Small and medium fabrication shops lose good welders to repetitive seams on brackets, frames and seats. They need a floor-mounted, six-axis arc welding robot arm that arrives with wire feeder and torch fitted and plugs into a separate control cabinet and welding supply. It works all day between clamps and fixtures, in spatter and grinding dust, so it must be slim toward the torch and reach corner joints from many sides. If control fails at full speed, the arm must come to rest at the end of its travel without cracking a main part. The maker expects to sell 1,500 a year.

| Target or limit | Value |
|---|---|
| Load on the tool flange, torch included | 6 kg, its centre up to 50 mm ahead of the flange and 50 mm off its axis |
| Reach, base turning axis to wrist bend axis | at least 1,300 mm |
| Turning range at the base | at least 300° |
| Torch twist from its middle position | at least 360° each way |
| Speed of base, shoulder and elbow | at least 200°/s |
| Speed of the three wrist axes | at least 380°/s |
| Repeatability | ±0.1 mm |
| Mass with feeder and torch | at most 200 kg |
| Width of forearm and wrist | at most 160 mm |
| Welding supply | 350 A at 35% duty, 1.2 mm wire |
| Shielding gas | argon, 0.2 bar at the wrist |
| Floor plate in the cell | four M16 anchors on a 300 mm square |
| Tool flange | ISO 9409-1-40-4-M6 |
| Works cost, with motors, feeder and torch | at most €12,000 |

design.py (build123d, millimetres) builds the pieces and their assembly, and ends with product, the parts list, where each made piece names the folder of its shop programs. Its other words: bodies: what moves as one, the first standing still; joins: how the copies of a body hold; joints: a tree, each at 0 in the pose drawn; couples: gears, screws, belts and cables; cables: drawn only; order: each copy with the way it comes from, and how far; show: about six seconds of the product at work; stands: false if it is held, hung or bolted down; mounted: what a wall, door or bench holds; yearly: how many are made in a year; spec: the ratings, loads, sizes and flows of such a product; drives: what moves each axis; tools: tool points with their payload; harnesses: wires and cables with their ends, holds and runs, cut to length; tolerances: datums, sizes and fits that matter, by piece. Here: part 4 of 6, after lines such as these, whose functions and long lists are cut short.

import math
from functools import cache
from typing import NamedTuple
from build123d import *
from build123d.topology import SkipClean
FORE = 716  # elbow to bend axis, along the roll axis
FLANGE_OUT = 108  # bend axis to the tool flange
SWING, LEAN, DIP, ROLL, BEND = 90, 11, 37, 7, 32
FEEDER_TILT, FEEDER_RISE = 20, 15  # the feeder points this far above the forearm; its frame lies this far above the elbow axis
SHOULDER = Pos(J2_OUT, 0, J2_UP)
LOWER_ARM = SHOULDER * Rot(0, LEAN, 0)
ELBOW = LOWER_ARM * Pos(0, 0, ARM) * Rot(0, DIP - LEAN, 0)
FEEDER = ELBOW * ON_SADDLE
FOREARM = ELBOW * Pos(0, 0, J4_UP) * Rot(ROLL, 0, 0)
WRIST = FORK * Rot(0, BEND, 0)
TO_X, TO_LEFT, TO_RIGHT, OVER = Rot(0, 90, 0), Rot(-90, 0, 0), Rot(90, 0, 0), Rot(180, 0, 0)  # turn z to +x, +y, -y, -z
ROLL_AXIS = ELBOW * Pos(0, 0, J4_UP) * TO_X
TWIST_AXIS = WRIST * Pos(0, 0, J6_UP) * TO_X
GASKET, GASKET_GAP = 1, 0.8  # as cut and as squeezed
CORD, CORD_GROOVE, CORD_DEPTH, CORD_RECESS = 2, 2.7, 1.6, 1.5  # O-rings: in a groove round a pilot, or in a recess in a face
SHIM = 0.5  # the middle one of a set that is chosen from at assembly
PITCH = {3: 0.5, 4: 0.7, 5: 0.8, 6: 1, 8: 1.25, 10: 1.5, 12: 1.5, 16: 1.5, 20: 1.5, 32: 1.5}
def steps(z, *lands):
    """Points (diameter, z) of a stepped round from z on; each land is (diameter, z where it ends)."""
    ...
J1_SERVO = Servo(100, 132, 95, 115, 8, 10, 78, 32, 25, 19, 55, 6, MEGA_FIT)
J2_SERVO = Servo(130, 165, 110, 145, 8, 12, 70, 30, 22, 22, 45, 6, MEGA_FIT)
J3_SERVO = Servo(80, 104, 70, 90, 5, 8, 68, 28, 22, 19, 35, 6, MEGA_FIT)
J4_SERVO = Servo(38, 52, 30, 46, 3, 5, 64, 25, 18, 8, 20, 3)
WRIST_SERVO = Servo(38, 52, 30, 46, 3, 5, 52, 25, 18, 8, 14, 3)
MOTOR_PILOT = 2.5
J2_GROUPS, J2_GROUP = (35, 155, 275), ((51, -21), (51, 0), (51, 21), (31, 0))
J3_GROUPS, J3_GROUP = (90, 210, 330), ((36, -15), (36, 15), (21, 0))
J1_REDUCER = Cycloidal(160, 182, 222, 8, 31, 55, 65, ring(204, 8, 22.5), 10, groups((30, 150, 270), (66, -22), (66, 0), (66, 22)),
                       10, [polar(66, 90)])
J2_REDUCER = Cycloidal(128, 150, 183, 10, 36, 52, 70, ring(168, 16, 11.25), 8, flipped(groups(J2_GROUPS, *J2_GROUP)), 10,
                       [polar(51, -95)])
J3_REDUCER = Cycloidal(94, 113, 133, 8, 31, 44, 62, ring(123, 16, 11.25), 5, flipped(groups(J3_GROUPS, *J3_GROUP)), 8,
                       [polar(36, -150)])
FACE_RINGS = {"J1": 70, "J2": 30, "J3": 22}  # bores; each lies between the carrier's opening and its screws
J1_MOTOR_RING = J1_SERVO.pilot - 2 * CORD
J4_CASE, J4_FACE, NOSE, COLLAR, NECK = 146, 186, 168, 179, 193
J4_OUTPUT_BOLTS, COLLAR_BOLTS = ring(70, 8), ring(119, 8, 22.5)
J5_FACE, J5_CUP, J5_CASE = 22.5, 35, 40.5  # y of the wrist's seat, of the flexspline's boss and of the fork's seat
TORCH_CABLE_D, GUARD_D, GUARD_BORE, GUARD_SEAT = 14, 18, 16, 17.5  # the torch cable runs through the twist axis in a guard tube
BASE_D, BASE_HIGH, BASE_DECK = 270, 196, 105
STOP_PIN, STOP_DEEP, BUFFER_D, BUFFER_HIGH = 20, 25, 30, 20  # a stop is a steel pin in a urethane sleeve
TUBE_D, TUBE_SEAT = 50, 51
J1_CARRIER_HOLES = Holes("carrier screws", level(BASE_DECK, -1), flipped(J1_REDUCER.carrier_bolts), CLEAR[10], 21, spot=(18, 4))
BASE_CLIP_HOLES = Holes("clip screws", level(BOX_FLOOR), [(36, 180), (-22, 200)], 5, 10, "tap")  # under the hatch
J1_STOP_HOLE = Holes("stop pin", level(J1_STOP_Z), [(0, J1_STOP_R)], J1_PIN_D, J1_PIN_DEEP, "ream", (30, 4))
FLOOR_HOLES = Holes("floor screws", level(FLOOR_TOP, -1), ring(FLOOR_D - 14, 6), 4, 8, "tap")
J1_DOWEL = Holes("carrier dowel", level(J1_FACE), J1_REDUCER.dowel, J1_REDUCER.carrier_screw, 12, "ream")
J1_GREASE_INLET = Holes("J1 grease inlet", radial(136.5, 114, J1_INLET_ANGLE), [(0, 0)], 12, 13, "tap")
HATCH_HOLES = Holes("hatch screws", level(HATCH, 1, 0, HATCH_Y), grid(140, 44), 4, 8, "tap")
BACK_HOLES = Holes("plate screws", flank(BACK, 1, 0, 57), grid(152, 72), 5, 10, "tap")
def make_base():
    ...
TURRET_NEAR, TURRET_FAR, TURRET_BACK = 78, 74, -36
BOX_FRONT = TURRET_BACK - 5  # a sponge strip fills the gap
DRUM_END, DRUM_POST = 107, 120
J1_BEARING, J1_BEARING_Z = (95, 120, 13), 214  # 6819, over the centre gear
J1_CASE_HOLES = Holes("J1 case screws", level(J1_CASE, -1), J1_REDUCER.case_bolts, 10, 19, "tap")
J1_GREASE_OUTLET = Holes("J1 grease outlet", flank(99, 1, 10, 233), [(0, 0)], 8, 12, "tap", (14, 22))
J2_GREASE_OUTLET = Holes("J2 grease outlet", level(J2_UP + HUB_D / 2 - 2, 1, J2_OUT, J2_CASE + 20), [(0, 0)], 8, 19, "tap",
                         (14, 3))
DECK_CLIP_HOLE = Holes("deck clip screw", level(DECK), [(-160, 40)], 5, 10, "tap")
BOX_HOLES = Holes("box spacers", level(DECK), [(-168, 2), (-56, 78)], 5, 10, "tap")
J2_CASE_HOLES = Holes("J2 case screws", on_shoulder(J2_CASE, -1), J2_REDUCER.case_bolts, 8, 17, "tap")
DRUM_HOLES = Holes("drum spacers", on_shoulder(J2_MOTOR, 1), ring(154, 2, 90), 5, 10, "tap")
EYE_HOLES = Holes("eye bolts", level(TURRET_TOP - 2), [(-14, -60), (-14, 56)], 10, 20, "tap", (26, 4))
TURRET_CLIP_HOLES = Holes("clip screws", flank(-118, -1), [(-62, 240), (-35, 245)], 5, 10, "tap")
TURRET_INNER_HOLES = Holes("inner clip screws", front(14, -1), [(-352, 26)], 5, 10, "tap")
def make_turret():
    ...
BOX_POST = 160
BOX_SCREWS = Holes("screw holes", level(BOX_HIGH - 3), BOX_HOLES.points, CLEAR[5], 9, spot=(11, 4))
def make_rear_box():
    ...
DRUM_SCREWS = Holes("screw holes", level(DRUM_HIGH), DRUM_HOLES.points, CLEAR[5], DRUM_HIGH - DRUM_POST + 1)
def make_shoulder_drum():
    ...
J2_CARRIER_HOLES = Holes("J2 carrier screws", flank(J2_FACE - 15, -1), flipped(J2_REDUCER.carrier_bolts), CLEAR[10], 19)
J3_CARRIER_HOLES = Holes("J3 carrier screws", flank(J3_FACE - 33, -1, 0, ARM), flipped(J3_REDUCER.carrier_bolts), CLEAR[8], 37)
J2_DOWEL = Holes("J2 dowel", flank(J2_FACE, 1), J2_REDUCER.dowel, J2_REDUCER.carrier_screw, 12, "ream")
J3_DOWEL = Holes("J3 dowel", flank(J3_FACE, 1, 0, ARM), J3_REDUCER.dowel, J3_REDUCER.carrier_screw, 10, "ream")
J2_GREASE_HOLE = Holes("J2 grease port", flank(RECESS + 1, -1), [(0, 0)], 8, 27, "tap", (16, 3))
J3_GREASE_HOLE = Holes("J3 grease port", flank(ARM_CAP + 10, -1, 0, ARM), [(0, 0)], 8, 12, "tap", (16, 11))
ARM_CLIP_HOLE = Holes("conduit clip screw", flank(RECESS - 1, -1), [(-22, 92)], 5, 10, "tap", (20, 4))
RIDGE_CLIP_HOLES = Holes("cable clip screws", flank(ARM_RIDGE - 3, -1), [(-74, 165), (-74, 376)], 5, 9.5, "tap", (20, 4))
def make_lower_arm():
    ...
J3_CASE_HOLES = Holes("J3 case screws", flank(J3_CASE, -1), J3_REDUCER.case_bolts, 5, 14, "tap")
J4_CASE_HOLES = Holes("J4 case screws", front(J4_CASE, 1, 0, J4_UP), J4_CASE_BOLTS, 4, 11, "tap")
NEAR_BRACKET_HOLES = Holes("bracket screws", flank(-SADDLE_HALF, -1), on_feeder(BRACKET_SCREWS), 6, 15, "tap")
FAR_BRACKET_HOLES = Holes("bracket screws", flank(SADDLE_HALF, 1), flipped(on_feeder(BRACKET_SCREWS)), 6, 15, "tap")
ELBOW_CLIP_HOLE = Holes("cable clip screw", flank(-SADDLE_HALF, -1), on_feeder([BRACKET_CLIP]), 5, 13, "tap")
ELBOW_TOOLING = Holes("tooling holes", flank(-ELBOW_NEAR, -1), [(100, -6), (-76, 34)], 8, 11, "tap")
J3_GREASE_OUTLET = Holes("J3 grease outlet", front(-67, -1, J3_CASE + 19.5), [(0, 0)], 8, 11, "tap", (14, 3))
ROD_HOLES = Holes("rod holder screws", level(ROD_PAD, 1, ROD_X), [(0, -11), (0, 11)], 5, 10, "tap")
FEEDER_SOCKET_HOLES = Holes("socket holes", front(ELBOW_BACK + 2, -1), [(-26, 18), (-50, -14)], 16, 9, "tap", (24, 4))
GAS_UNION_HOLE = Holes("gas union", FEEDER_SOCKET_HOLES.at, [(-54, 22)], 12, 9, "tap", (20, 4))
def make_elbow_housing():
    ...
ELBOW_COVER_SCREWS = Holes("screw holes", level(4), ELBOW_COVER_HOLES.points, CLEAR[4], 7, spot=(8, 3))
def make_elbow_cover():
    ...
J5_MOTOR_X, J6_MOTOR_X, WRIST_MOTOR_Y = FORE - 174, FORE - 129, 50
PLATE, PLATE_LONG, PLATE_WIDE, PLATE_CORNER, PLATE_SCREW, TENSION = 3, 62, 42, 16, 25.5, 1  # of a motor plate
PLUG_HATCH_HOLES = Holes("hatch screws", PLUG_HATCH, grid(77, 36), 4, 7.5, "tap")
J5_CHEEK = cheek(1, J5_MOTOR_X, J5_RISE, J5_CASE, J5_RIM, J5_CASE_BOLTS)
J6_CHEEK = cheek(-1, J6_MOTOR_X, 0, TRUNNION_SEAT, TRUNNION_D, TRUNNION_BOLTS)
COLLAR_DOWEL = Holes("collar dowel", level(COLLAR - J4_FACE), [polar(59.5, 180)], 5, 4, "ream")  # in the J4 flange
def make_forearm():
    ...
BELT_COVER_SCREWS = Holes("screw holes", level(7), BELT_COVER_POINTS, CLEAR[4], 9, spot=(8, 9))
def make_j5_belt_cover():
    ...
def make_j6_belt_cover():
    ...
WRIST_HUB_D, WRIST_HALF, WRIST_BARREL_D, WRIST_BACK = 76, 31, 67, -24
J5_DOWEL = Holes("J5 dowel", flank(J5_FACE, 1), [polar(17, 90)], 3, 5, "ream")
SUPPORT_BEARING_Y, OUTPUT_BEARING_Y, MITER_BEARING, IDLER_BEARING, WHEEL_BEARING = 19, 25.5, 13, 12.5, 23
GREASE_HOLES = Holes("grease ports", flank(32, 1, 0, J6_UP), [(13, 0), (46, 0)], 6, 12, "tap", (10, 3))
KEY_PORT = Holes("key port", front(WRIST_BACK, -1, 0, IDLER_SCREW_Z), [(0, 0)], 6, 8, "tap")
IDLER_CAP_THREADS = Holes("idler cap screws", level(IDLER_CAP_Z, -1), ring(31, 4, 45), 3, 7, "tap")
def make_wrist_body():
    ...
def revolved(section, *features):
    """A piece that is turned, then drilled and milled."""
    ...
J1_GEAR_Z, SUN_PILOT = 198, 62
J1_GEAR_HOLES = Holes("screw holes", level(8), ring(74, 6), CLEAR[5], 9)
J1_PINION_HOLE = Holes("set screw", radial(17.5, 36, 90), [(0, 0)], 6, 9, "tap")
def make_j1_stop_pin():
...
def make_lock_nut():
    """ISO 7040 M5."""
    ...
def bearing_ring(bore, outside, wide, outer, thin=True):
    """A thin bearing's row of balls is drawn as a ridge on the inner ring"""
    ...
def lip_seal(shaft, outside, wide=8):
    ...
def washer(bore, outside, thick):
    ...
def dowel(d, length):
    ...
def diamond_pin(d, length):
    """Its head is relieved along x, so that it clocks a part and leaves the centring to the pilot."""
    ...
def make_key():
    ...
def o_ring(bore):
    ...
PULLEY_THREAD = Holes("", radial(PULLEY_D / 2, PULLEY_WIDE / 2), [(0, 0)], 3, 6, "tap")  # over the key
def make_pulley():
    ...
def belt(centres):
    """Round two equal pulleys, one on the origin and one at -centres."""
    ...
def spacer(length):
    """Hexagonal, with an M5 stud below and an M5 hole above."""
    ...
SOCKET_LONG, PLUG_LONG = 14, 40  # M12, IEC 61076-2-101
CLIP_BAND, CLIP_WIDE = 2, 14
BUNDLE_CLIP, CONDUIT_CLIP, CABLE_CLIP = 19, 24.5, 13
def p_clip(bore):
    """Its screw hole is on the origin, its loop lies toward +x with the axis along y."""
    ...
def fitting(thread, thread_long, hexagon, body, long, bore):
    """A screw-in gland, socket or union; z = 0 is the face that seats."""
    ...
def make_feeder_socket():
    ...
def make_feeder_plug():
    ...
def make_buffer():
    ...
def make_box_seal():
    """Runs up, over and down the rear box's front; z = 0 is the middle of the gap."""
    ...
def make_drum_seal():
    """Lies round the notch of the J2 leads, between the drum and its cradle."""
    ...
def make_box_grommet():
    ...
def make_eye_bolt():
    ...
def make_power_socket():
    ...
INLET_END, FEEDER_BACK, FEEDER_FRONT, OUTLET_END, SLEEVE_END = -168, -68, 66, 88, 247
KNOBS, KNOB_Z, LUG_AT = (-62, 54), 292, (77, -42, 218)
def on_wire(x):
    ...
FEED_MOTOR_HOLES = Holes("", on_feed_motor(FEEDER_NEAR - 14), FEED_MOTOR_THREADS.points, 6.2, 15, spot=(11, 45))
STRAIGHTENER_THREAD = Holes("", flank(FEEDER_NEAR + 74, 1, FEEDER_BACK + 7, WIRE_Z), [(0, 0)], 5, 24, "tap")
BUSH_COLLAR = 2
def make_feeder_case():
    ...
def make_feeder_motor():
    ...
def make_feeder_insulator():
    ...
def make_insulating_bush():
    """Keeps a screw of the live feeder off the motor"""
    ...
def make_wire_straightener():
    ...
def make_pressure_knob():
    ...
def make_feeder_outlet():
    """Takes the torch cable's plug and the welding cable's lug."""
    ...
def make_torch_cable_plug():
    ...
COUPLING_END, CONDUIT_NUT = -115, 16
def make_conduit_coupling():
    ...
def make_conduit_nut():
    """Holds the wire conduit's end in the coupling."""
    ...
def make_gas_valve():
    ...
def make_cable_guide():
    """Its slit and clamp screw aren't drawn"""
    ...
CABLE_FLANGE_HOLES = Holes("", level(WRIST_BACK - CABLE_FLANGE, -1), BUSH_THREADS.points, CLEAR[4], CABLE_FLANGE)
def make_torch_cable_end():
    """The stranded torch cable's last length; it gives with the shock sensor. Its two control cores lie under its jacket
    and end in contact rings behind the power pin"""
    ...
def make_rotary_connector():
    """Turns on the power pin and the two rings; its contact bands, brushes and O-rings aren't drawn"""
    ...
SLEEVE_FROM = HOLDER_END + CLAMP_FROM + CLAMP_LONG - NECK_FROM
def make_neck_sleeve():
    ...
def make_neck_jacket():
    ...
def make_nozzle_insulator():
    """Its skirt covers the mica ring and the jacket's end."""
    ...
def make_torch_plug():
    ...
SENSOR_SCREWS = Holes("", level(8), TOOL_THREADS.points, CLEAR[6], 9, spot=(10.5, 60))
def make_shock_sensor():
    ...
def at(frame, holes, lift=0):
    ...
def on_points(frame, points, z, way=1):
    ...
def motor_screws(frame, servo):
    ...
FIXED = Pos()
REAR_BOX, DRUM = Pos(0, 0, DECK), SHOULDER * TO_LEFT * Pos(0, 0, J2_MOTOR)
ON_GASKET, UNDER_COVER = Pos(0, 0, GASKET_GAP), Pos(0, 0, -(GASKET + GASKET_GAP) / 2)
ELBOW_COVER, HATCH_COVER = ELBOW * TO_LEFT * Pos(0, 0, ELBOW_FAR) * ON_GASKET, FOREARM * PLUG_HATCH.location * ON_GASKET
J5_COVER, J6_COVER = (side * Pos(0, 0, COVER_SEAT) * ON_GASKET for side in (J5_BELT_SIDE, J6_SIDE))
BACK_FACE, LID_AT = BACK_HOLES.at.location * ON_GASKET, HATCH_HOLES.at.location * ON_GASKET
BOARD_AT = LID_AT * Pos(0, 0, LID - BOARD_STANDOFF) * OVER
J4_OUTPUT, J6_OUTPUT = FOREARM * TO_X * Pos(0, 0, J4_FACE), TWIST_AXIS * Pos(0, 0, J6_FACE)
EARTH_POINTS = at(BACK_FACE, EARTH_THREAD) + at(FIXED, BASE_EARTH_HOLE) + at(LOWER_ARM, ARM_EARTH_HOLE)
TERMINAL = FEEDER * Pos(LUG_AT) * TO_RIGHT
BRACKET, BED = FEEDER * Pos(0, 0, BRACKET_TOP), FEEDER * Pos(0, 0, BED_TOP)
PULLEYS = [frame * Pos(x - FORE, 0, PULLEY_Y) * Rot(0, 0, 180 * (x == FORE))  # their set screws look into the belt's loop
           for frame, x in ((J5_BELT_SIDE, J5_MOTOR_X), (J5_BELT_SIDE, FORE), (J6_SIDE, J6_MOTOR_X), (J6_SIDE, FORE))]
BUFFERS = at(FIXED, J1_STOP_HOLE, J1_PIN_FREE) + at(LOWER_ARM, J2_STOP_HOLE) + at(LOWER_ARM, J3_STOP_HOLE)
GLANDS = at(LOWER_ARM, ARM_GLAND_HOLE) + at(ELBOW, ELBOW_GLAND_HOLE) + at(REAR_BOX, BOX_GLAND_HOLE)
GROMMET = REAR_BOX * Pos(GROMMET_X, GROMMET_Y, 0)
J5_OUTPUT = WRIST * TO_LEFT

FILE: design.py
TORCH_PLUGS = [BODY * hole.at.offset(lift).location for hole, lift in zip(STAY_HOLES + CLAMP_WAYS, (4.5, 4.5, 12.5, 5))]
GAS_UNIONS = [BACK_FACE * Pos(*GAS_AT, BACK_PLATE), *at(ELBOW, GAS_UNION_HOLE)]
BUNDLE_CLIPS = [BASE_CLIP_HOLES.places()[0] * Rot(0, 0, 180), TURRET_INNER_HOLES.places()[0] * Rot(0, 0, -90)]
CONDUIT_CLIPS = [TURRET_CLIP_HOLES.places()[0] * Rot(0, 0, 90), at(LOWER_ARM, ARM_CLIP_HOLE)[0] * Rot(0, 0, 195)]
CABLE_CLIPS = [BASE_CLIP_HOLES.places()[1] * Rot(0, 0, 180), DECK_CLIP_HOLE.places()[0] * Rot(0, 0, 90),
               TURRET_CLIP_HOLES.places()[1] * Rot(0, 0, -90),
               *[place * Rot(0, 0, turn) for place, turn in zip(at(LOWER_ARM, RIDGE_CLIP_HOLES), (180, 212))],
               at(ELBOW, ELBOW_CLIP_HOLE, SHEET)[0] * Rot(0, 0, 150 + FEEDER_TILT)]
SUPPORT_CLIP = at(BED, SUPPORT_HOLE)[0] * Rot(0, 0, 90)
LOCK_NUTS = [*at(BRACKET, BED_HOLES), at(BED, SUPPORT_HOLE, -SHEET)[0] * OVER]
GREASE_PORTS = [(FIXED, J1_GREASE_OUTLET), (FIXED, J2_GREASE_OUTLET), (LOWER_ARM, J2_GREASE_HOLE),
                (LOWER_ARM, J3_GREASE_HOLE), (ELBOW, J3_GREASE_OUTLET)]
CAP, BUTTON, SET = "ISO4762", "ISO7380", "ISO4026"
CLIP_TAB, LOCK_WASHER, LUG, LUG_WASHER = CLIP_BAND - 0.1, 0.6, 2.5, 2
# The drives' screws are of class 12.9; where a head bears on aluminium it is tightened as class 8.8.
# All screws go in with thread lock, but those of the earth and welding terminals, which have lock washers.
# The rims of box and drum, the trunnion, the idler cap, the J5 gear's faces and the J6 output face go on with flange sealant.
SCREWS = {  # standard, thread, length, places
    "J1 carrier screw": (CAP, 10, 35, at(FIXED, J1_CARRIER_HOLES)),
    "J1 case screw": (CAP, 10, 40, at(FIXED, J1_CASE_HOLES, J1_REDUCER.flange_to - J1_REDUCER.flange_from)),
    "J1 gear screw": (CAP, 5, 16, at(Pos(0, 0, J1_GEAR_Z), J1_GEAR_HOLES)),
    "J1 motor screw": (CAP, 8, 25, motor_screws(J1_DRIVE, J1_SERVO)),

    "J1 pinion screw": (SET, 6, 8, at(J1_ROTOR, J1_PINION_HOLE)),
    "J2 case screw": (CAP, 8, 30, at(FIXED, J2_CASE_HOLES, J2_REDUCER.flange_to - J2_REDUCER.flange_from)),
    "J2 motor screw": (CAP, 8, 25, motor_screws(J2_DRIVE, J2_SERVO)),
    "J2 input screw": (CAP, 6, 50, [J2_DRIVE * Pos(0, 0, J2_INPUT[3])]),
    "J2 carrier screw": (CAP, 10, 35, at(LOWER_ARM, J2_CARRIER_HOLES, LOAD_PLATE)),
    "J3 case screw": (CAP, 5, 25, at(ELBOW, J3_CASE_HOLES, J3_REDUCER.flange_to - J3_REDUCER.flange_from)),
    "J3 motor screw": (CAP, 5, 20, motor_screws(J3_DRIVE, J3_SERVO)),
    "J3 input screw": (CAP, 5, 55, [J3_DRIVE * Pos(0, 0, J3_INPUT[3])]),
    "J3 carrier screw": (CAP, 8, 50, at(LOWER_ARM, J3_CARRIER_HOLES, LOAD_PLATE)),
    "J4 case screw": (CAP, 4, 25, at(ELBOW, J4_CASE_HOLES, J4_FLANGE_THICK)),
    "J4 mount screw": (CAP, 4, 40, at(ROLL_AXIS * Pos(0, 0, J4_MOTOR), J4_MOUNT_HOLES)),
    "J4 motor screw": (CAP, 3, 12, motor_screws(J4_DRIVE, J4_SERVO)),
    "J4 gear screw": (CAP, 3, 12, at(ROLL_AXIS * Pos(0, 0, J4_GEAR_Z), J4_GEAR_HOLES)),
    "J4 pinion screw": (SET, 3, 4, at(J4_ROTOR, J4_PINION_HOLE)),
    "J4 output screw": (CAP, 5, 16, at(J4_OUTPUT, J4_FLANGE_HOLES)),
    "Collar screw": (CAP, 5, 22, on_points(FOREARM * TO_X, COLLAR_BOLTS, NECK)),
    "Wrist motor screw": (CAP, 3, 8, motor_screws(J5_DRIVE, WRIST_SERVO) + motor_screws(J6_DRIVE, WRIST_SERVO)),
    "Tension screw": (CAP, 3, 12, at(FOREARM, J5_CHEEK[-2], PLATE) + at(FOREARM, J6_CHEEK[-2], PLATE)),
    "J5 case screw": (CAP, 3, 20, at(J5_SIDE, J5_CAP_HOLES)),
    "J5 input screw": (BUTTON, 3, 6, at(J5_SIDE, J5_SHAFT_HOLES)),
    "J5 output screw": (CAP, 3, 22, at(J5_OUTPUT, J5_OUTPUT_HOLES)),
    "Trunnion screw": (CAP, 3, 16, at(J6_SIDE, TRUNNION_HOLES)),
    "Miter screw": (SET, 4, 4, at(J6_SIDE, SMALL_THREAD) + at(LOWER_APEX, SMALL_THREAD) + at(UPPER_APEX, LARGE_THREAD)),
    "Idler cap screw": (BUTTON, 3, 8, at(WRIST * IDLER_CAP_THREADS.at.location, IDLER_CAP_HOLES)),
    "Pulley screw": (SET, 3, 4, [at(place, PULLEY_THREAD, KEY_FLOOR + KEY + 4 - PULLEY_D / 2)[0] for place in PULLEYS]),
    "Quill screw": (BUTTON, 3, 6, [at(QUILL_AXIS, hole)[0] for hole in QUILL_HOLES]),
    "J6 case screw": (CAP, 3, 16, at(TWIST_AXIS, J6_CASE_SCREWS)),
    "Oil plug": (SET, 6, 6, at(WRIST, GREASE_HOLES) + at(WRIST, KEY_PORT, -0.3)),
    "Flange screw": (CAP, 3, 16, at(J6_OUTPUT, TOOL_FLANGE_HOLES)),
    "Sensor screw": (CAP, 6, 16, at(TWIST_AXIS * Pos(0, 0, FLANGE_OUT), SENSOR_SCREWS)),
    "Torch screw": (CAP, 4, 70, [BODY * seat.at.location for seat in TORCH_SEATS]),
    "Stay screw": (BUTTON, 4, 10, [at(BODY, hole)[0] for hole in STAY_HOLES]),
    "Neck screw": (CAP, 4, 12, at(CLAMP, CLAMP_SCREWS)),
    "Bush screw with thread lock": (BUTTON, 4, 10, at(TWIST_AXIS, CABLE_FLANGE_HOLES)),
    "Belt cover screw": (CAP, 4, 16, at(J5_COVER, BELT_COVER_SCREWS) + at(J6_COVER, BELT_COVER_SCREWS)),
    "Hatch screw": (BUTTON, 4, 8, at(FOREARM, PLUG_HATCH_HOLES, GASKET_GAP + LID)),
    "Elbow cover screw": (BUTTON, 4, 12, at(ELBOW_COVER, ELBOW_COVER_SCREWS)),
    "Box screw": (BUTTON, 5, 12, at(REAR_BOX, BOX_SCREWS)),
    "Drum screw": (BUTTON, 5, 16, at(DRUM, DRUM_SCREWS)),
    "Plate screw": (BUTTON, 5, 14, at(FIXED, BACK_HOLES, GASKET_GAP + BACK_PLATE)),
    "Socket screw": (CAP, 4, 8, at(BACK_FACE, POWER_THREADS, 4)),
    "Earth screw": (BUTTON, 5, 8, [place * Pos(0, 0, LOCK_WASHER) for place in EARTH_POINTS]),
    "Lid screw": (BUTTON, 4, 8, at(FIXED, HATCH_HOLES, GASKET_GAP + LID)),
    "Floor screw": (BUTTON, 4, 8, at(FIXED, FLOOR_HOLES, LID)),
    "Board screw": (CAP, 3, 8, on_points(BOARD_AT, BOARD_POINTS, BOARD)),
    "Grease plug": (SET, 8, 8, [at(frame, port)[0] for frame, port in GREASE_PORTS]),
    "Blanking plug": (SET, 8, 8, at(ELBOW, ELBOW_TOOLING)),
    "Clip screw": (BUTTON, 5, 10, [place * Pos(0, 0, CLIP_TAB) for place in BUNDLE_CLIPS + CONDUIT_CLIPS + CABLE_CLIPS[:-1]]),
    "Elbow clip screw": (BUTTON, 5, 16, [CABLE_CLIPS[-1] * Pos(0, 0, CLIP_TAB)]),
    "Bracket screw with thread lock": (BUTTON, 6, 16, at(ELBOW, NEAR_BRACKET_HOLES, SHEET) + at(ELBOW, FAR_BRACKET_HOLES, SHEET)),
    "Support clip screw": (BUTTON, 5, 12, [SUPPORT_CLIP * Pos(0, 0, CLIP_TAB)]),
    "Feeder screw": (CAP, 5, 16, at(BRACKET, FEEDER_THREADS, 6)),
    "Feed motor screw": (CAP, 4, 25, at(FEEDER, FEED_MOTOR_HOLES, BUSH_COLLAR)),
    "Straightener screw": (SET, 5, 20, at(FEEDER, STRAIGHTENER_THREAD, -3)),
    "Support screw": (BUTTON, 4, 12, at(BRACKET, SUPPORT_THREADS, SHEET)),
    "Valve screw": (BUTTON, 4, 12, at(BRACKET, VALVE_THREADS, 3)),
    "Lug screw": (CAP, 8, 16, [TERMINAL * Pos(0, 0, LUG + LUG_WASHER)]),
    "Rod holder screw": (CAP, 5, 22, at(ELBOW, ROD_HOLES, ROD_HOLDER_HIGH)),
    "Rod screw": (SET, 5, 8, at(ELBOW * ROD_HOLES.at.location, ROD_HOLDER_HOLES[2], -4))}


def seated(frame, hole):
    """On the hole's floor, with x pointing away from the pilot's axis."""
    return [place * Rot(0, 0, math.degrees(math.atan2(v, u))) for place, (u, v) in zip(at(frame, hole, -hole.depth), hole.points)]


ROUND_PINS = ("Neck key pin", "Stop pin")  # ISO 2338; the others stand beside a pilot and are diamond pins
PINS = {  # diameter, length, and each copy's place with the copy that it is pressed into
    "Carrier dowel": (10, 24, [(*seated(FIXED, J1_DOWEL), "Base-1"), (*seated(LOWER_ARM, J2_DOWEL), "Lower arm-1")]),
    "J3 dowel": (8, 20, [(*seated(LOWER_ARM, J3_DOWEL), "Lower arm-1")]),
    "J4 dowel": (5, 8, [(*seated(J4_OUTPUT, hole), "J4 flange-1") for hole in (J4_DOWEL, COLLAR_DOWEL)]),
    "J5 dowel": (3, 10, [(*seated(WRIST, J5_DOWEL), "Wrist body-1")]),
    "J6 dowel": (3, 10, [(*seated(J6_OUTPUT, J6_DOWEL), "Tool flange-1")]),
    "Flange pin": (6, 12, [(*seated(J6_OUTPUT, TOOL_PIN_HOLE), "Tool flange-1")]),
    "Torch dowel": (3, 10, [(*seated(HOLDER, hole), "Torch holder-1") for hole in HOLDER_DOWELS]),
    "Neck key pin": (NECK_KEY, 10, [(*at(CLAMP, NECK_KEY_HOLE, -10.2), "Neck clamp-1")]),
    "Stop pin": (STOP_PIN, STOP_DEEP + BUFFER_HIGH, [(place * Pos(0, 0, -STOP_DEEP), "Lower arm-1") for place in BUFFERS[1:]])}


def dowels(name):
    d, length, seats = PINS[name]
    return [place * (dowel if name in ROUND_PINS else diamond_pin)(d, length) for place, _ in seats]


def screws(name):
    *size, places = SCREWS[name]
    return [place * screw(*size) for place in places]


def case_ring(reducer):
    return reducer.body - 2 * CORD_DEPTH


if __name__ == "__main__":
    pulley, key, motor_plate, eye_bolt = make_pulley(), make_key(), make_motor_plate(), make_eye_bolt()
    j2_load_plate, j3_load_plate, insulating_bush = make_j2_load_plate(), make_j3_load_plate(), make_insulating_bush()
    shaft_bearings = [J6_SIDE * Pos(0, 0, J6_BEARING), *[J5_SIDE * Pos(0, 0, z) for z in J5_BEARINGS]]
    support_bearings = [J6_SIDE * Pos(0, 0, SUPPORT_BEARING_Y), J5_SIDE * Pos(0, 0, OUTPUT_BEARING_Y)]
    miter_bearings = [apex * Pos(0, 0, MITER_BEARING) for apex in (J6_SIDE, LOWER_APEX)]
    miter_shims = [J6_SIDE * Pos(0, 0, SMALL_BACK), UPPER_APEX * Pos(0, 0, LARGE_BACK)]
    support_inner, support_outer = (bearing_ring(40, 52, 7, outer) for outer in (False, True))
    miter_inner, miter_outer = (bearing_ring(MITER_HUB, 24, 5, outer) for outer in (False, True))
    torch_plug = make_torch_plug()
    buffer, knob, lock_nut, stud = make_buffer(), make_pressure_knob(), make_lock_nut(), revolved(plain(steps(0,
            (STUD_D, STUD_LONG))))
    small_stator, small_rotor, small_brake, small_encoder = (part(WRIST_SERVO)
            for part in (servo_stator, servo_rotor, servo_brake, servo_encoder))
    small_inner, small_outer = (bearing_ring(8, 16, 5, outer, thin=False) for outer in (False, True))
    gland, feeder_socket, feeder_plug = fitting(32, 10, 35, 33, 20, CONDUIT_CLIP), make_feeder_socket(), make_feeder_plug()
    gas_union = fitting(12, 12, 15, 13, 20, 4)
    standoff = revolved(plain(steps(0, (4.2, BOARD_STANDOFF)), steps(0, (3, BOARD_STANDOFF))))
    assembly = Compound(children=[
        FIXED * make_base(),  # Base-1
        FLOOR_HOLES.at.location * make_base_floor(),  # Base floor-1
        J1_STOP_HOLE.places()[0] * make_j1_stop_pin(),  # J1 stop pin-1
        Pos(0, 0, BASE_DECK) * make_j1_cable_tube(),  # J1 cable tube-1
        Pos(0, 0, BASE_DECK) * make_j1_tube_liner(),  # J1 tube liner-1
        BACK_FACE * make_connector_plate(),  # Connector plate-1
        BACK_FACE * Pos(*POWER_AT, BACK_PLATE) * make_power_socket(),  # Power socket-1
        BACK_FACE * Pos(*SIGNAL_AT, BACK_PLATE) * fitting(20, 10, 26, 23, 24, 0),  # Signal socket-1
        BACK_FACE * Pos(*WELD_AT, BACK_PLATE) * fitting(20, 14, 30, 27, 22, 0),  # Welding socket-1
        BACK_FACE * UNDER_COVER * make_plate_gasket(),  # Plate gasket-1
        *[place * washer(5.3, 10, LOCK_WASHER) for place in EARTH_POINTS],  # Earth lock washer
        J1_GREASE_INLET.places(-0.5)[0] * screw(SET, 12, 10),  # Inlet plug-1
        *[place * gas_union for place in GAS_UNIONS],  # Gas union
        LID_AT * make_battery_lid(),  # Battery lid-1
        LID_AT * UNDER_COVER * make_lid_gasket(),  # Lid gasket-1
        *[place * standoff for place in on_points(BOARD_AT, BOARD_POINTS, -BOARD_STANDOFF)],  # Board standoff
        BOARD_AT * make_encoder_board(),  # Encoder board-1
        J1_UNIT * cycloidal_carrier(J1_REDUCER, [(57, 38 - RUN), (90 + RUN, 46 + RUN), 84 + RUN]),  # J1 reducer carrier-1
        J1_UNIT * cycloidal_case(J1_REDUCER),  # J1 reducer case-1
        J1_UNIT * make_j1_sun(),  # J1 reducer sun-1
        J1_UNIT * Pos(0, 0, J1_REDUCER.flange_to + 5) * o_ring(case_ring(J1_REDUCER)),  # J1 case O-ring-1
        J1_UNIT * Pos(0, 0, -CORD_RECESS / 2) * o_ring(FACE_RINGS["J1"]),  # J1 face O-ring-1
        Pos(0, 0, J1_GEAR_Z) * make_j1_centre_gear(),  # J1 centre gear-1
        Pos(0, 0, J1_BEARING_Z) * bearing_ring(*J1_BEARING, False),  # J1 gear bearing inner-1
        Pos(0, 0, J1_BEARING_Z) * bearing_ring(*J1_BEARING, True),  # J1 gear bearing outer-1
        FIXED * make_turret(),  # Turret-1
        Pos(0, 0, 240) * OVER * lip_seal(TUBE_D, 65),  # J1 lip seal-1
        J1_DRIVE * Pos(0, 0, MOTOR_PILOT + CORD_RECESS / 2) * o_ring(J1_MOTOR_RING),  # J1 motor O-ring-1
        J1_STATOR * servo_stator(J1_SERVO),  # J1 motor stator-1
        J1_ROTOR * servo_rotor(J1_SERVO),  # J1 motor rotor-1
        J1_STATOR * servo_brake(J1_SERVO),  # J1 brake-1
        J1_STATOR * servo_encoder(J1_SERVO),  # J1 encoder-1
        J1_ROTOR * make_j1_pinion(),  # J1 pinion-1
        REAR_BOX * make_rear_box(),  # Rear box-1
        Plane.YZ.offset((BOX_FRONT + TURRET_BACK) / 2).location * make_box_seal(),  # Box seal-1
        GROMMET * make_box_grommet(),  # Box grommet-1
        *[place * spacer(BOX_POST) for place in BOX_HOLES.places()],  # Box spacer
        NAME_PLATE_AT * make_rating_plate(),  # Rating plate-1
        *[place * eye_bolt for place in EYE_HOLES.places()],  # Eye bolt
        SHOULDER * J2_UNIT * cycloidal_case(J2_REDUCER),  # J2 reducer case-1
        LOWER_ARM * J2_UNIT * cycloidal_carrier(J2_REDUCER, [(J2_INPUT[2] + RUN, 38), J2_INPUT[0] + 2]),  # J2 reducer carrier-1
        J2_DRIVE * input_gear(J2_SERVO, *J2_INPUT),  # J2 input gear-1
        SHOULDER * J2_UNIT * Pos(0, 0, J2_REDUCER.flange_to + 5) * o_ring(case_ring(J2_REDUCER)),  # J2 case O-ring-1
        SHOULDER * J2_UNIT * Pos(0, 0, -CORD_RECESS / 2) * o_ring(FACE_RINGS["J2"]),  # J2 face O-ring-1
        J2_DRIVE * Pos(0, 0, 6) * lip_seal(J2_INPUT[0], 50),  # J2 lip seal-1
        J2_DRIVE * servo_stator(J2_SERVO),  # J2 motor stator-1
        J2_DRIVE * servo_rotor(J2_SERVO, J2_INPUT[4]),  # J2 motor rotor-1
        J2_DRIVE * servo_brake(J2_SERVO),  # J2 brake-1
        J2_DRIVE * servo_encoder(J2_SERVO),  # J2 encoder-1
        DRUM * make_shoulder_drum(),  # Shoulder drum-1
        DRUM * make_drum_seal(),  # Drum seal-1
        *[place * spacer(DRUM_POST) for place in DRUM_HOLES.places()],  # Drum spacer
        LOWER_ARM * make_lower_arm(),  # Lower arm-1
        *[LOWER_ARM * J2_CARRIER_HOLES.at.location * Rot(0, 0, angle) * j2_load_plate for angle in J2_GROUPS],  # J2 load plate
        *[LOWER_ARM * J3_CARRIER_HOLES.at.location * Rot(0, 0, angle) * j3_load_plate for angle in J3_GROUPS],  # J3 load plate
        ELBOW * J3_UNIT * cycloidal_case(J3_REDUCER),  # J3 reducer case-1
        UPPER_HUB * J3_UNIT * cycloidal_carrier(J3_REDUCER, [(J3_INPUT[2] + RUN, 46), J3_INPUT[0] + 2]),  # J3 reducer carrier-1
        J3_DRIVE * input_gear(J3_SERVO, *J3_INPUT),  # J3 input gear-1
        ELBOW * J3_UNIT * Pos(0, 0, J3_REDUCER.flange_to + 5) * o_ring(case_ring(J3_REDUCER)),  # J3 case O-ring-1
        ELBOW * J3_UNIT * Pos(0, 0, -CORD_RECESS / 2) * o_ring(FACE_RINGS["J3"]),  # J3 face O-ring-1
        J3_DRIVE * Pos(0, 0, 6) * lip_seal(J3_INPUT[0], 45),  # J3 lip seal-1
        J3_DRIVE * servo_stator(J3_SERVO),  # J3 motor stator-1
        J3_DRIVE * servo_rotor(J3_SERVO, J3_INPUT[4]),  # J3 motor rotor-1
        J3_DRIVE * servo_brake(J3_SERVO),  # J3 brake-1
        J3_DRIVE * servo_encoder(J3_SERVO),  # J3 encoder-1
        ELBOW * make_elbow_housing(),  # Elbow housing-1
        ELBOW_COVER * make_elbow_cover(),  # Elbow cover-1
        ELBOW_COVER * UNDER_COVER * make_elbow_gasket(),  # Elbow gasket-1
        *[place * feeder_socket for place in at(ELBOW, FEEDER_SOCKET_HOLES)],  # Feeder socket
        *[place * feeder_plug for place in at(ELBOW, FEEDER_SOCKET_HOLES, SOCKET_LONG)],  # Feeder plug
        ROLL_AXIS * make_j4_reducer_case(),  # J4 reducer case-1
        FOREARM * TO_X * make_j4_reducer_output(),  # J4 reducer output-1
        ROLL_AXIS * make_j4_wave_generator(),  # J4 wave generator-1
        ROLL_AXIS * Pos(0, 0, J4_GEAR_Z) * make_j4_gear(),  # J4 gear-1
        J4_ROTOR * make_j4_pinion(),  # J4 pinion-1
        ROLL_AXIS * Pos(0, 0, J4_MOTOR) * make_j4_motor_mount(),  # J4 motor mount-1
        ROLL_AXIS * Pos(0, 0, J4_MOTOR) * make_j4_cable_tube(),  # J4 cable tube-1
        J4_OUTPUT * make_j4_flange(),  # J4 flange-1
        J4_DRIVE * servo_stator(J4_SERVO),  # J4 motor stator-1
        J4_ROTOR * servo_rotor(J4_SERVO),  # J4 motor rotor-1
        J4_DRIVE * servo_brake(J4_SERVO),  # J4 brake-1
        J4_DRIVE * servo_encoder(J4_SERVO),  # J4 encoder-1
        *[place * small_stator for place in (J5_STATOR, J6_STATOR)],  # Wrist motor stator
        *[place * small_rotor for place in (J5_DRIVE, J6_DRIVE)],  # Wrist motor rotor
        *[place * small_brake for place in (J5_STATOR, J6_STATOR)],  # Wrist brake
        *[place * small_encoder for place in (J5_STATOR, J6_STATOR)],  # Wrist encoder
        FOREARM * make_forearm(),  # Forearm-1
        HATCH_COVER * make_plug_hatch(),  # Plug hatch-1
        HATCH_COVER * UNDER_COVER * make_hatch_gasket(),  # Hatch gasket-1
        *[place * motor_plate for place in (J5_DRIVE, J6_DRIVE)],  # Motor plate
        *[place * pulley for place in PULLEYS],  # Pulley
        *[place * key for place in (J5_SIDE * J5_KEYSEAT.at.location, J6_SIDE * J6_KEYSEAT.at.location)],  # Pulley key
        J5_BELT_SIDE * Pos(0, 0, PULLEY_Y + 2) * belt(FORE - J5_MOTOR_X),  # J5 belt-1
        J6_SIDE * Pos(0, 0, PULLEY_Y + 2) * belt(FORE - J6_MOTOR_X),  # J6 belt-1
        J5_COVER * make_j5_belt_cover(),  # J5 belt cover-1
        J6_COVER * make_j6_belt_cover(),  # J6 belt cover-1
        J5_COVER * UNDER_COVER * make_j5_cover_gasket(),  # J5 cover gasket-1
        J6_COVER * UNDER_COVER * make_j6_cover_gasket(),  # J6 cover gasket-1
        J5_SIDE * make_j5_reducer_case(),  # J5 reducer case-1
        J5_OUTPUT * make_j5_reducer_output(),  # J5 reducer output-1
        J5_SIDE * make_j5_housing(),  # J5 housing-1
        J5_SIDE * Pos(0, 0, J5_CASE) * make_j5_shim(),  # J5 shim-1
        J5_OUTPUT * make_j5_hub(),  # J5 hub-1
        J5_SIDE * make_j5_wave_generator(),  # J5 wave generator-1
        J5_SIDE * make_j5_input_shaft(),  # J5 input shaft-1
        J5_SIDE * make_j5_bearing_cap(),  # J5 bearing cap-1
        J6_SIDE * make_trunnion(),  # Trunnion-1
        *[place * support_inner for place in support_bearings],  # Support bearing inner
        *[place * support_outer for place in support_bearings],  # Support bearing outer
        J6_SIDE * Pos(0, 0, WRIST_HALF) * OVER * lip_seal(TRUNNION_NECK, 52, 4),  # Trunnion lip seal-1
        J6_SIDE * Pos(0, 0, 52) * OVER * lip_seal(8, 16, 7),  # Cross shaft lip seal-1
        WRIST * make_wrist_body(),  # Wrist body-1

        J6_SIDE * make_j6_cross_shaft(),  # J6 cross shaft-1
        J6_SIDE * small_miter(180 / SMALL_MITER.count - BEND),  # J6 cross gear-1
        LOWER_APEX * small_miter(0),  # J6 lower idler gear-1
        WRIST * make_j6_idler_shaft(),  # J6 idler shaft-1
        UPPER_APEX * make_j6_upper_idler_gear(),  # J6 upper idler gear-1
        QUILL_AXIS * make_j6_miter_wheel(),  # J6 miter wheel-1
        *[place * washer(8.1, 14, SHIM) for place in miter_shims],  # Miter shim
        *[place * miter_inner for place in miter_bearings],  # Miter bearing inner
        *[place * miter_outer for place in miter_bearings],  # Miter bearing outer
        WRIST * Pos(0, 0, IDLER_BEARING) * bearing_ring(10, 19, 5, False),  # Idler bearing inner-1
        WRIST * Pos(0, 0, IDLER_BEARING) * bearing_ring(10, 19, 5, True),  # Idler bearing outer-1
        TWIST_AXIS * Pos(0, 0, WHEEL_BEARING) * bearing_ring(25, 37, 7, False),  # Wheel bearing inner-1
        TWIST_AXIS * Pos(0, 0, WHEEL_BEARING) * bearing_ring(25, 37, 7, True),  # Wheel bearing outer-1
        WRIST * IDLER_CAP_THREADS.at.location * make_j6_idler_cap(),  # J6 idler cap-1
        *[place * small_inner for place in shaft_bearings],  # Shaft bearing inner
        *[place * small_outer for place in shaft_bearings],  # Shaft bearing outer
        QUILL_AXIS * make_j6_quill(),  # J6 quill-1
        J6_OUTPUT * bearing_ring(25, 32, 4, False),  # Quill bearing inner-1
        J6_OUTPUT * bearing_ring(25, 32, 4, True),  # Quill bearing outer-1
        TWIST_AXIS * make_j6_reducer_case(),  # J6 reducer case-1
        TWIST_AXIS * Pos(0, 0, J6_RING_Z) * o_ring(J6_RING),  # J6 case O-ring-1
        TWIST_AXIS * make_j6_reducer_output(),  # J6 reducer output-1
        QUILL_AXIS * make_j6_wave_generator(),  # J6 wave generator-1
        J6_OUTPUT * make_tool_flange(),  # Tool flange-1
        TWIST_AXIS * make_j6_guard_tube(),  # J6 guard tube-1
        J6_OUTPUT * Pos(0, 0, GUARD_SEAL_Z) * OVER * lip_seal(GUARD_D, 24, 3),  # Guard tube lip seal-1
        J6_OUTPUT * Pos(0, 0, BUSH_Z) * make_cable_bush(),  # Cable bush-1
        TWIST_AXIS * Pos(0, 0, FLANGE_OUT) * make_shock_sensor(),  # Shock sensor-1
        TWIST_AXIS * make_torch_cable_end(),  # Torch cable end-1
        TWIST_AXIS * make_rotary_connector(),  # Rotary connector-1
        HOLDER * make_torch_holder(),  # Torch holder-1
        BODY * make_torch_body(),  # Torch body-1
        CLAMP * make_neck_clamp(),  # Neck clamp-1
        NECK_START * make_torch_neck(),  # Torch neck-1
        NECK_START * Pos(0, 0, SLEEVE_FROM) * make_neck_sleeve(),  # Neck sleeve-1
        NECK_START * Pos(0, 0, JACKET_FROM) * make_neck_jacket(),  # Neck jacket-1
        NECK_END * Pos(0, 0, -NECK_THREAD - NECK_RING) * washer(NECK_D + SLEEVE_PLAY, JACKET_D, NECK_RING),  # Neck ring-1
        *[place * torch_plug for place in TORCH_PLUGS],  # Torch plug
        NECK_END * make_tip_holder(),  # Tip holder-1
        NECK_END * make_contact_tip(),  # Contact tip-1
        NECK_END * make_nozzle_insulator(),  # Nozzle insulator-1
        NECK_END * make_gas_nozzle(),  # Gas nozzle-1
        BRACKET * make_feeder_bracket(),  # Feeder bracket-1
        *[place * stud for place in on_points(BRACKET, BED_POINTS, -SHEET)],  # Bed stud
        BRACKET * make_feeder_bed(),  # Feeder bed-1
        *[place * lock_nut for place in LOCK_NUTS],  # Lock nut
        BED * make_conduit_support(),  # Conduit support-1
        FEEDER * make_feeder_case(),  # Feeder case-1
        FEEDER * make_feeder_insulator(),  # Feeder insulator-1
        FEEDER * make_feeder_motor(),  # Feeder motor-1
        *[place * insulating_bush for place in at(FEEDER, FEED_MOTOR_HOLES)],  # Insulating bush
        FEEDER * make_wire_straightener(),  # Wire straightener-1
        FEEDER * make_feeder_outlet(),  # Feeder outlet-1
        TERMINAL * Pos(0, 0, LUG) * washer(8.4, 18, LUG_WASHER),  # Lug lock washer-1
        *[FEEDER * Pos(x, WIRE_Y, KNOB_Z) * knob for x in KNOBS],  # Pressure knob
        FEEDER * on_wire(OUTLET_END).location * make_torch_cable_plug(),  # Torch cable plug-1
        FEEDER * on_wire(INLET_END).location * make_conduit_coupling(),  # Conduit coupling-1
        FEEDER * on_wire(INLET_END + COUPLING_END).location * make_conduit_nut(),  # Conduit nut-1
        BED * Pos(VALVE_X, WIRE_Y, 0) * make_gas_valve(),  # Gas valve-1
        ELBOW * ROD_HOLES.at.location * make_rod_holder(),  # Rod holder-1
        ROD_START * make_support_rod(),  # Support rod-1
        ROD_END * make_cable_guide(),  # Cable guide-1
        *[place * buffer for place in BUFFERS],  # Stop buffer
        *[place * gland for place in GLANDS],  # Conduit gland
        *[place * p_clip(BUNDLE_CLIP) for place in BUNDLE_CLIPS],  # Bundle clip
        *[place * p_clip(CONDUIT_CLIP) for place in CONDUIT_CLIPS],  # Conduit clip
        *[place * p_clip(CABLE_CLIP) for place in (*CABLE_CLIPS, SUPPORT_CLIP)],  # Cable clip
        *dowels("Carrier dowel"),  # Carrier dowel
        *dowels("J3 dowel"),  # J3 dowel
        *dowels("J4 dowel"),  # J4 dowel
        *dowels("J5 dowel"),  # J5 dowel
        *dowels("J6 dowel"),  # J6 dowel
        *dowels("Flange pin"),  # Flange pin
        *dowels("Torch dowel"),  # Torch dowel
        *dowels("Neck key pin"),  # Neck key pin
        *dowels("Stop pin"),  # Stop pin
        *screws("J1 carrier screw"),  # J1 carrier screw
        *screws("J1 case screw"),  # J1 case screw
        *screws("J1 gear screw"),  # J1 gear screw
        *screws("J1 motor screw"),  # J1 motor screw
        *screws("J1 pinion screw"),  # J1 pinion screw
        *screws("J2 case screw"),  # J2 case screw
        *screws("J2 motor screw"),  # J2 motor screw
        *screws("J2 input screw"),  # J2 input screw
        *screws("J2 carrier screw"),  # J2 carrier screw
        *screws("J3 case screw"),  # J3 case screw
        *screws("J3 motor screw"),  # J3 motor screw
        *screws("J3 input screw"),  # J3 input screw
        *screws("J3 carrier screw"),  # J3 carrier screw
        *screws("J4 case screw"),  # J4 case screw
        *screws("J4 mount screw"),  # J4 mount screw
        *screws("J4 motor screw"),  # J4 motor screw
        *screws("J4 gear screw"),  # J4 gear screw
        *screws("J4 pinion screw"),  # J4 pinion screw
        *screws("J4 output screw"),  # J4 output screw
        *screws("Collar screw"),  # Collar screw
        *screws("Wrist motor screw"),  # Wrist motor screw
        *screws("Tension screw"),  # Tension screw
        *screws("J5 case screw"),  # J5 case screw
        *screws("J5 input screw"),  # J5 input screw
        *screws("J5 output screw"),  # J5 output screw
        *screws("Trunnion screw"),  # Trunnion screw
        *screws("Pulley screw"),  # Pulley screw
        *screws("Miter screw"),  # Miter screw
        *screws("Idler cap screw"),  # Idler cap screw
        *screws("Quill screw"),  # Quill screw
        *screws("J6 case screw"),  # J6 case screw
        *screws("Flange screw"),  # Flange screw
        *screws("Sensor screw"),  # Sensor screw
        *screws("Neck screw"),  # Neck screw
        *screws("Torch screw"),  # Torch screw
        *screws("Stay screw"),  # Stay screw
        *screws("Bush screw with thread lock"),  # Bush screw with thread lock
        *screws("Oil plug"),  # Oil plug
        *screws("Hatch screw"),  # Hatch screw
        *screws("Belt cover screw"),  # Belt cover screw
        *screws("Elbow cover screw"),  # Elbow cover screw
        *screws("Box screw"),  # Box screw
        *screws("Drum screw"),  # Drum screw
        *screws("Plate screw"),  # Plate screw
        *screws("Socket screw"),  # Socket screw
        *screws("Earth screw"),  # Earth screw
        *screws("Lid screw"),  # Lid screw
        *screws("Floor screw"),  # Floor screw
        *screws("Board screw"),  # Board screw
        *screws("Grease plug"),  # Grease plug
        *screws("Blanking plug"),  # Blanking plug
        *screws("Clip screw"),  # Clip screw
        *screws("Elbow clip screw"),  # Elbow clip screw
        *screws("Bracket screw with thread lock"),  # Bracket screw with thread lock
        *screws("Support clip screw"),  # Support clip screw
        *screws("Feeder screw"),  # Feeder screw
        *screws("Feed motor screw"),  # Feed motor screw
        *screws("Straightener screw"),  # Straightener screw
        *screws("Support screw"),  # Support screw
        *screws("Valve screw"),  # Valve screw
        *screws("Lug screw"),  # Lug screw
        *screws("Rod holder screw"),  # Rod holder screw
        *screws("Rod screw"),  # Rod screw
    ])


# ---------------------------------------------------------------- the product
def spot(frame, *point):
    return [round(v, 3) for v in (frame * Pos(*point)).position]


def way(frame, *direction):
    return [round(v, 6) for v in ((frame * Pos(*direction)).position - frame.position).normalized()]


COUNTS = {name: len(row[-1]) for name, row in (SCREWS | PINS).items()} | {
    "Board standoff": 4, "Bed stud": 4, "Lock nut": 5, "Box spacer": 2, "Drum spacer": 2, "Feeder socket": 2, "Feeder plug": 2,
    "Motor plate": 2, "Pressure knob": 2, "Eye bolt": 2, "J2 load plate": 3, "J3 load plate": 3, "Insulating bush": 3,
    "Torch plug": 4}


def each(*names):
    """All copies of these pieces; a name with a number is that copy."""
    return [copy for name in names
            for copy in ([name] if name[0] == "@" or name.rpartition("-")[2].isdigit() else some(name, 1, COUNTS.get(name, 1)))]


def some(name, first, last):
    return [f"{name}-{k}" for k in range(first, last + 1)]


def thread(male, d, start, end, pitch=None, frame=FIXED):
    return {"male": male, "d": d, "pitch": pitch or PITCH[d], "from": spot(frame, 0, 0, start), "to": spot(frame, 0, 0, end)}


def wire_thread(male, d, x, length):
    return thread(male, d, 0, length, frame=on_wire(x).location)


def tapped(holes):
    return [thread(False, holes.d, 0, -holes.depth, frame=place) for place in holes.places()]


def made(name, material, finish, **more):
    return {name: {"folder": name.lower().replace(" ", "_"), "material": material, "finish": finish, **more}}


def bought(what, *parts, material="steel"):
    """The pieces of one bought unit: (name, finish, grams, its threads)."""
    return {name: {"bought": what, "material": material, "finish": finish, "grams": grams,
                   **({"threads": threads} if threads else {})} for name, finish, grams, *threads in parts}


def servo_pieces(axis, what, grams, *threads):
    return bought(what, (f"{axis} motor stator", "black paint", round(0.55 * grams)),
                  (f"{axis} motor rotor", "steel", round(0.22 * grams), *threads),
                  (f"{axis} brake", "dark grey paint", round(0.19 * grams)),
                  (f"{axis} encoder", "black plastic", round(0.04 * grams)))


WHITE, BLACK, SLATE = "#dcdad4 paint", "#1f2628 paint", "#59647c paint"
# The foundry brings the A356 links to T6 before they are machined
CAST, BAR, GEAR_STEEL = "aluminium A356", "aluminium 6061-T6", "alloy steel 42CrMo4"
J1_RATIO, J2_RATIO, J3_RATIO, J4_RATIO, J5_RATIO, J6_RATIO = 32.54, 121, 107.66, 30, 80, 50
O_RINGS = {"J1 case": case_ring(J1_REDUCER), "J2 case": case_ring(J2_REDUCER), "J3 case": case_ring(J3_REDUCER),
           "J6 case": J6_RING, "J1 motor": J1_MOTOR_RING, **{f"{axis} face": bore for axis, bore in FACE_RINGS.items()}}
LIP_SEALS = {"J1": ("50 x 65 x 8", 15, "Turret"), "J2": ("35 x 50 x 8", 15, "Turret"), "J3": ("30 x 45 x 8", 15, "Elbow housing"),
             "Trunnion": ("42 x 52 x 4", 6, "Wrist body"), "Cross shaft": ("8 x 16 x 7", 2, "Trunnion"),
             "Guard tube": ("18 x 24 x 3", 1.5, "Tool flange")}  # size, grams, seat
PIECES = {}
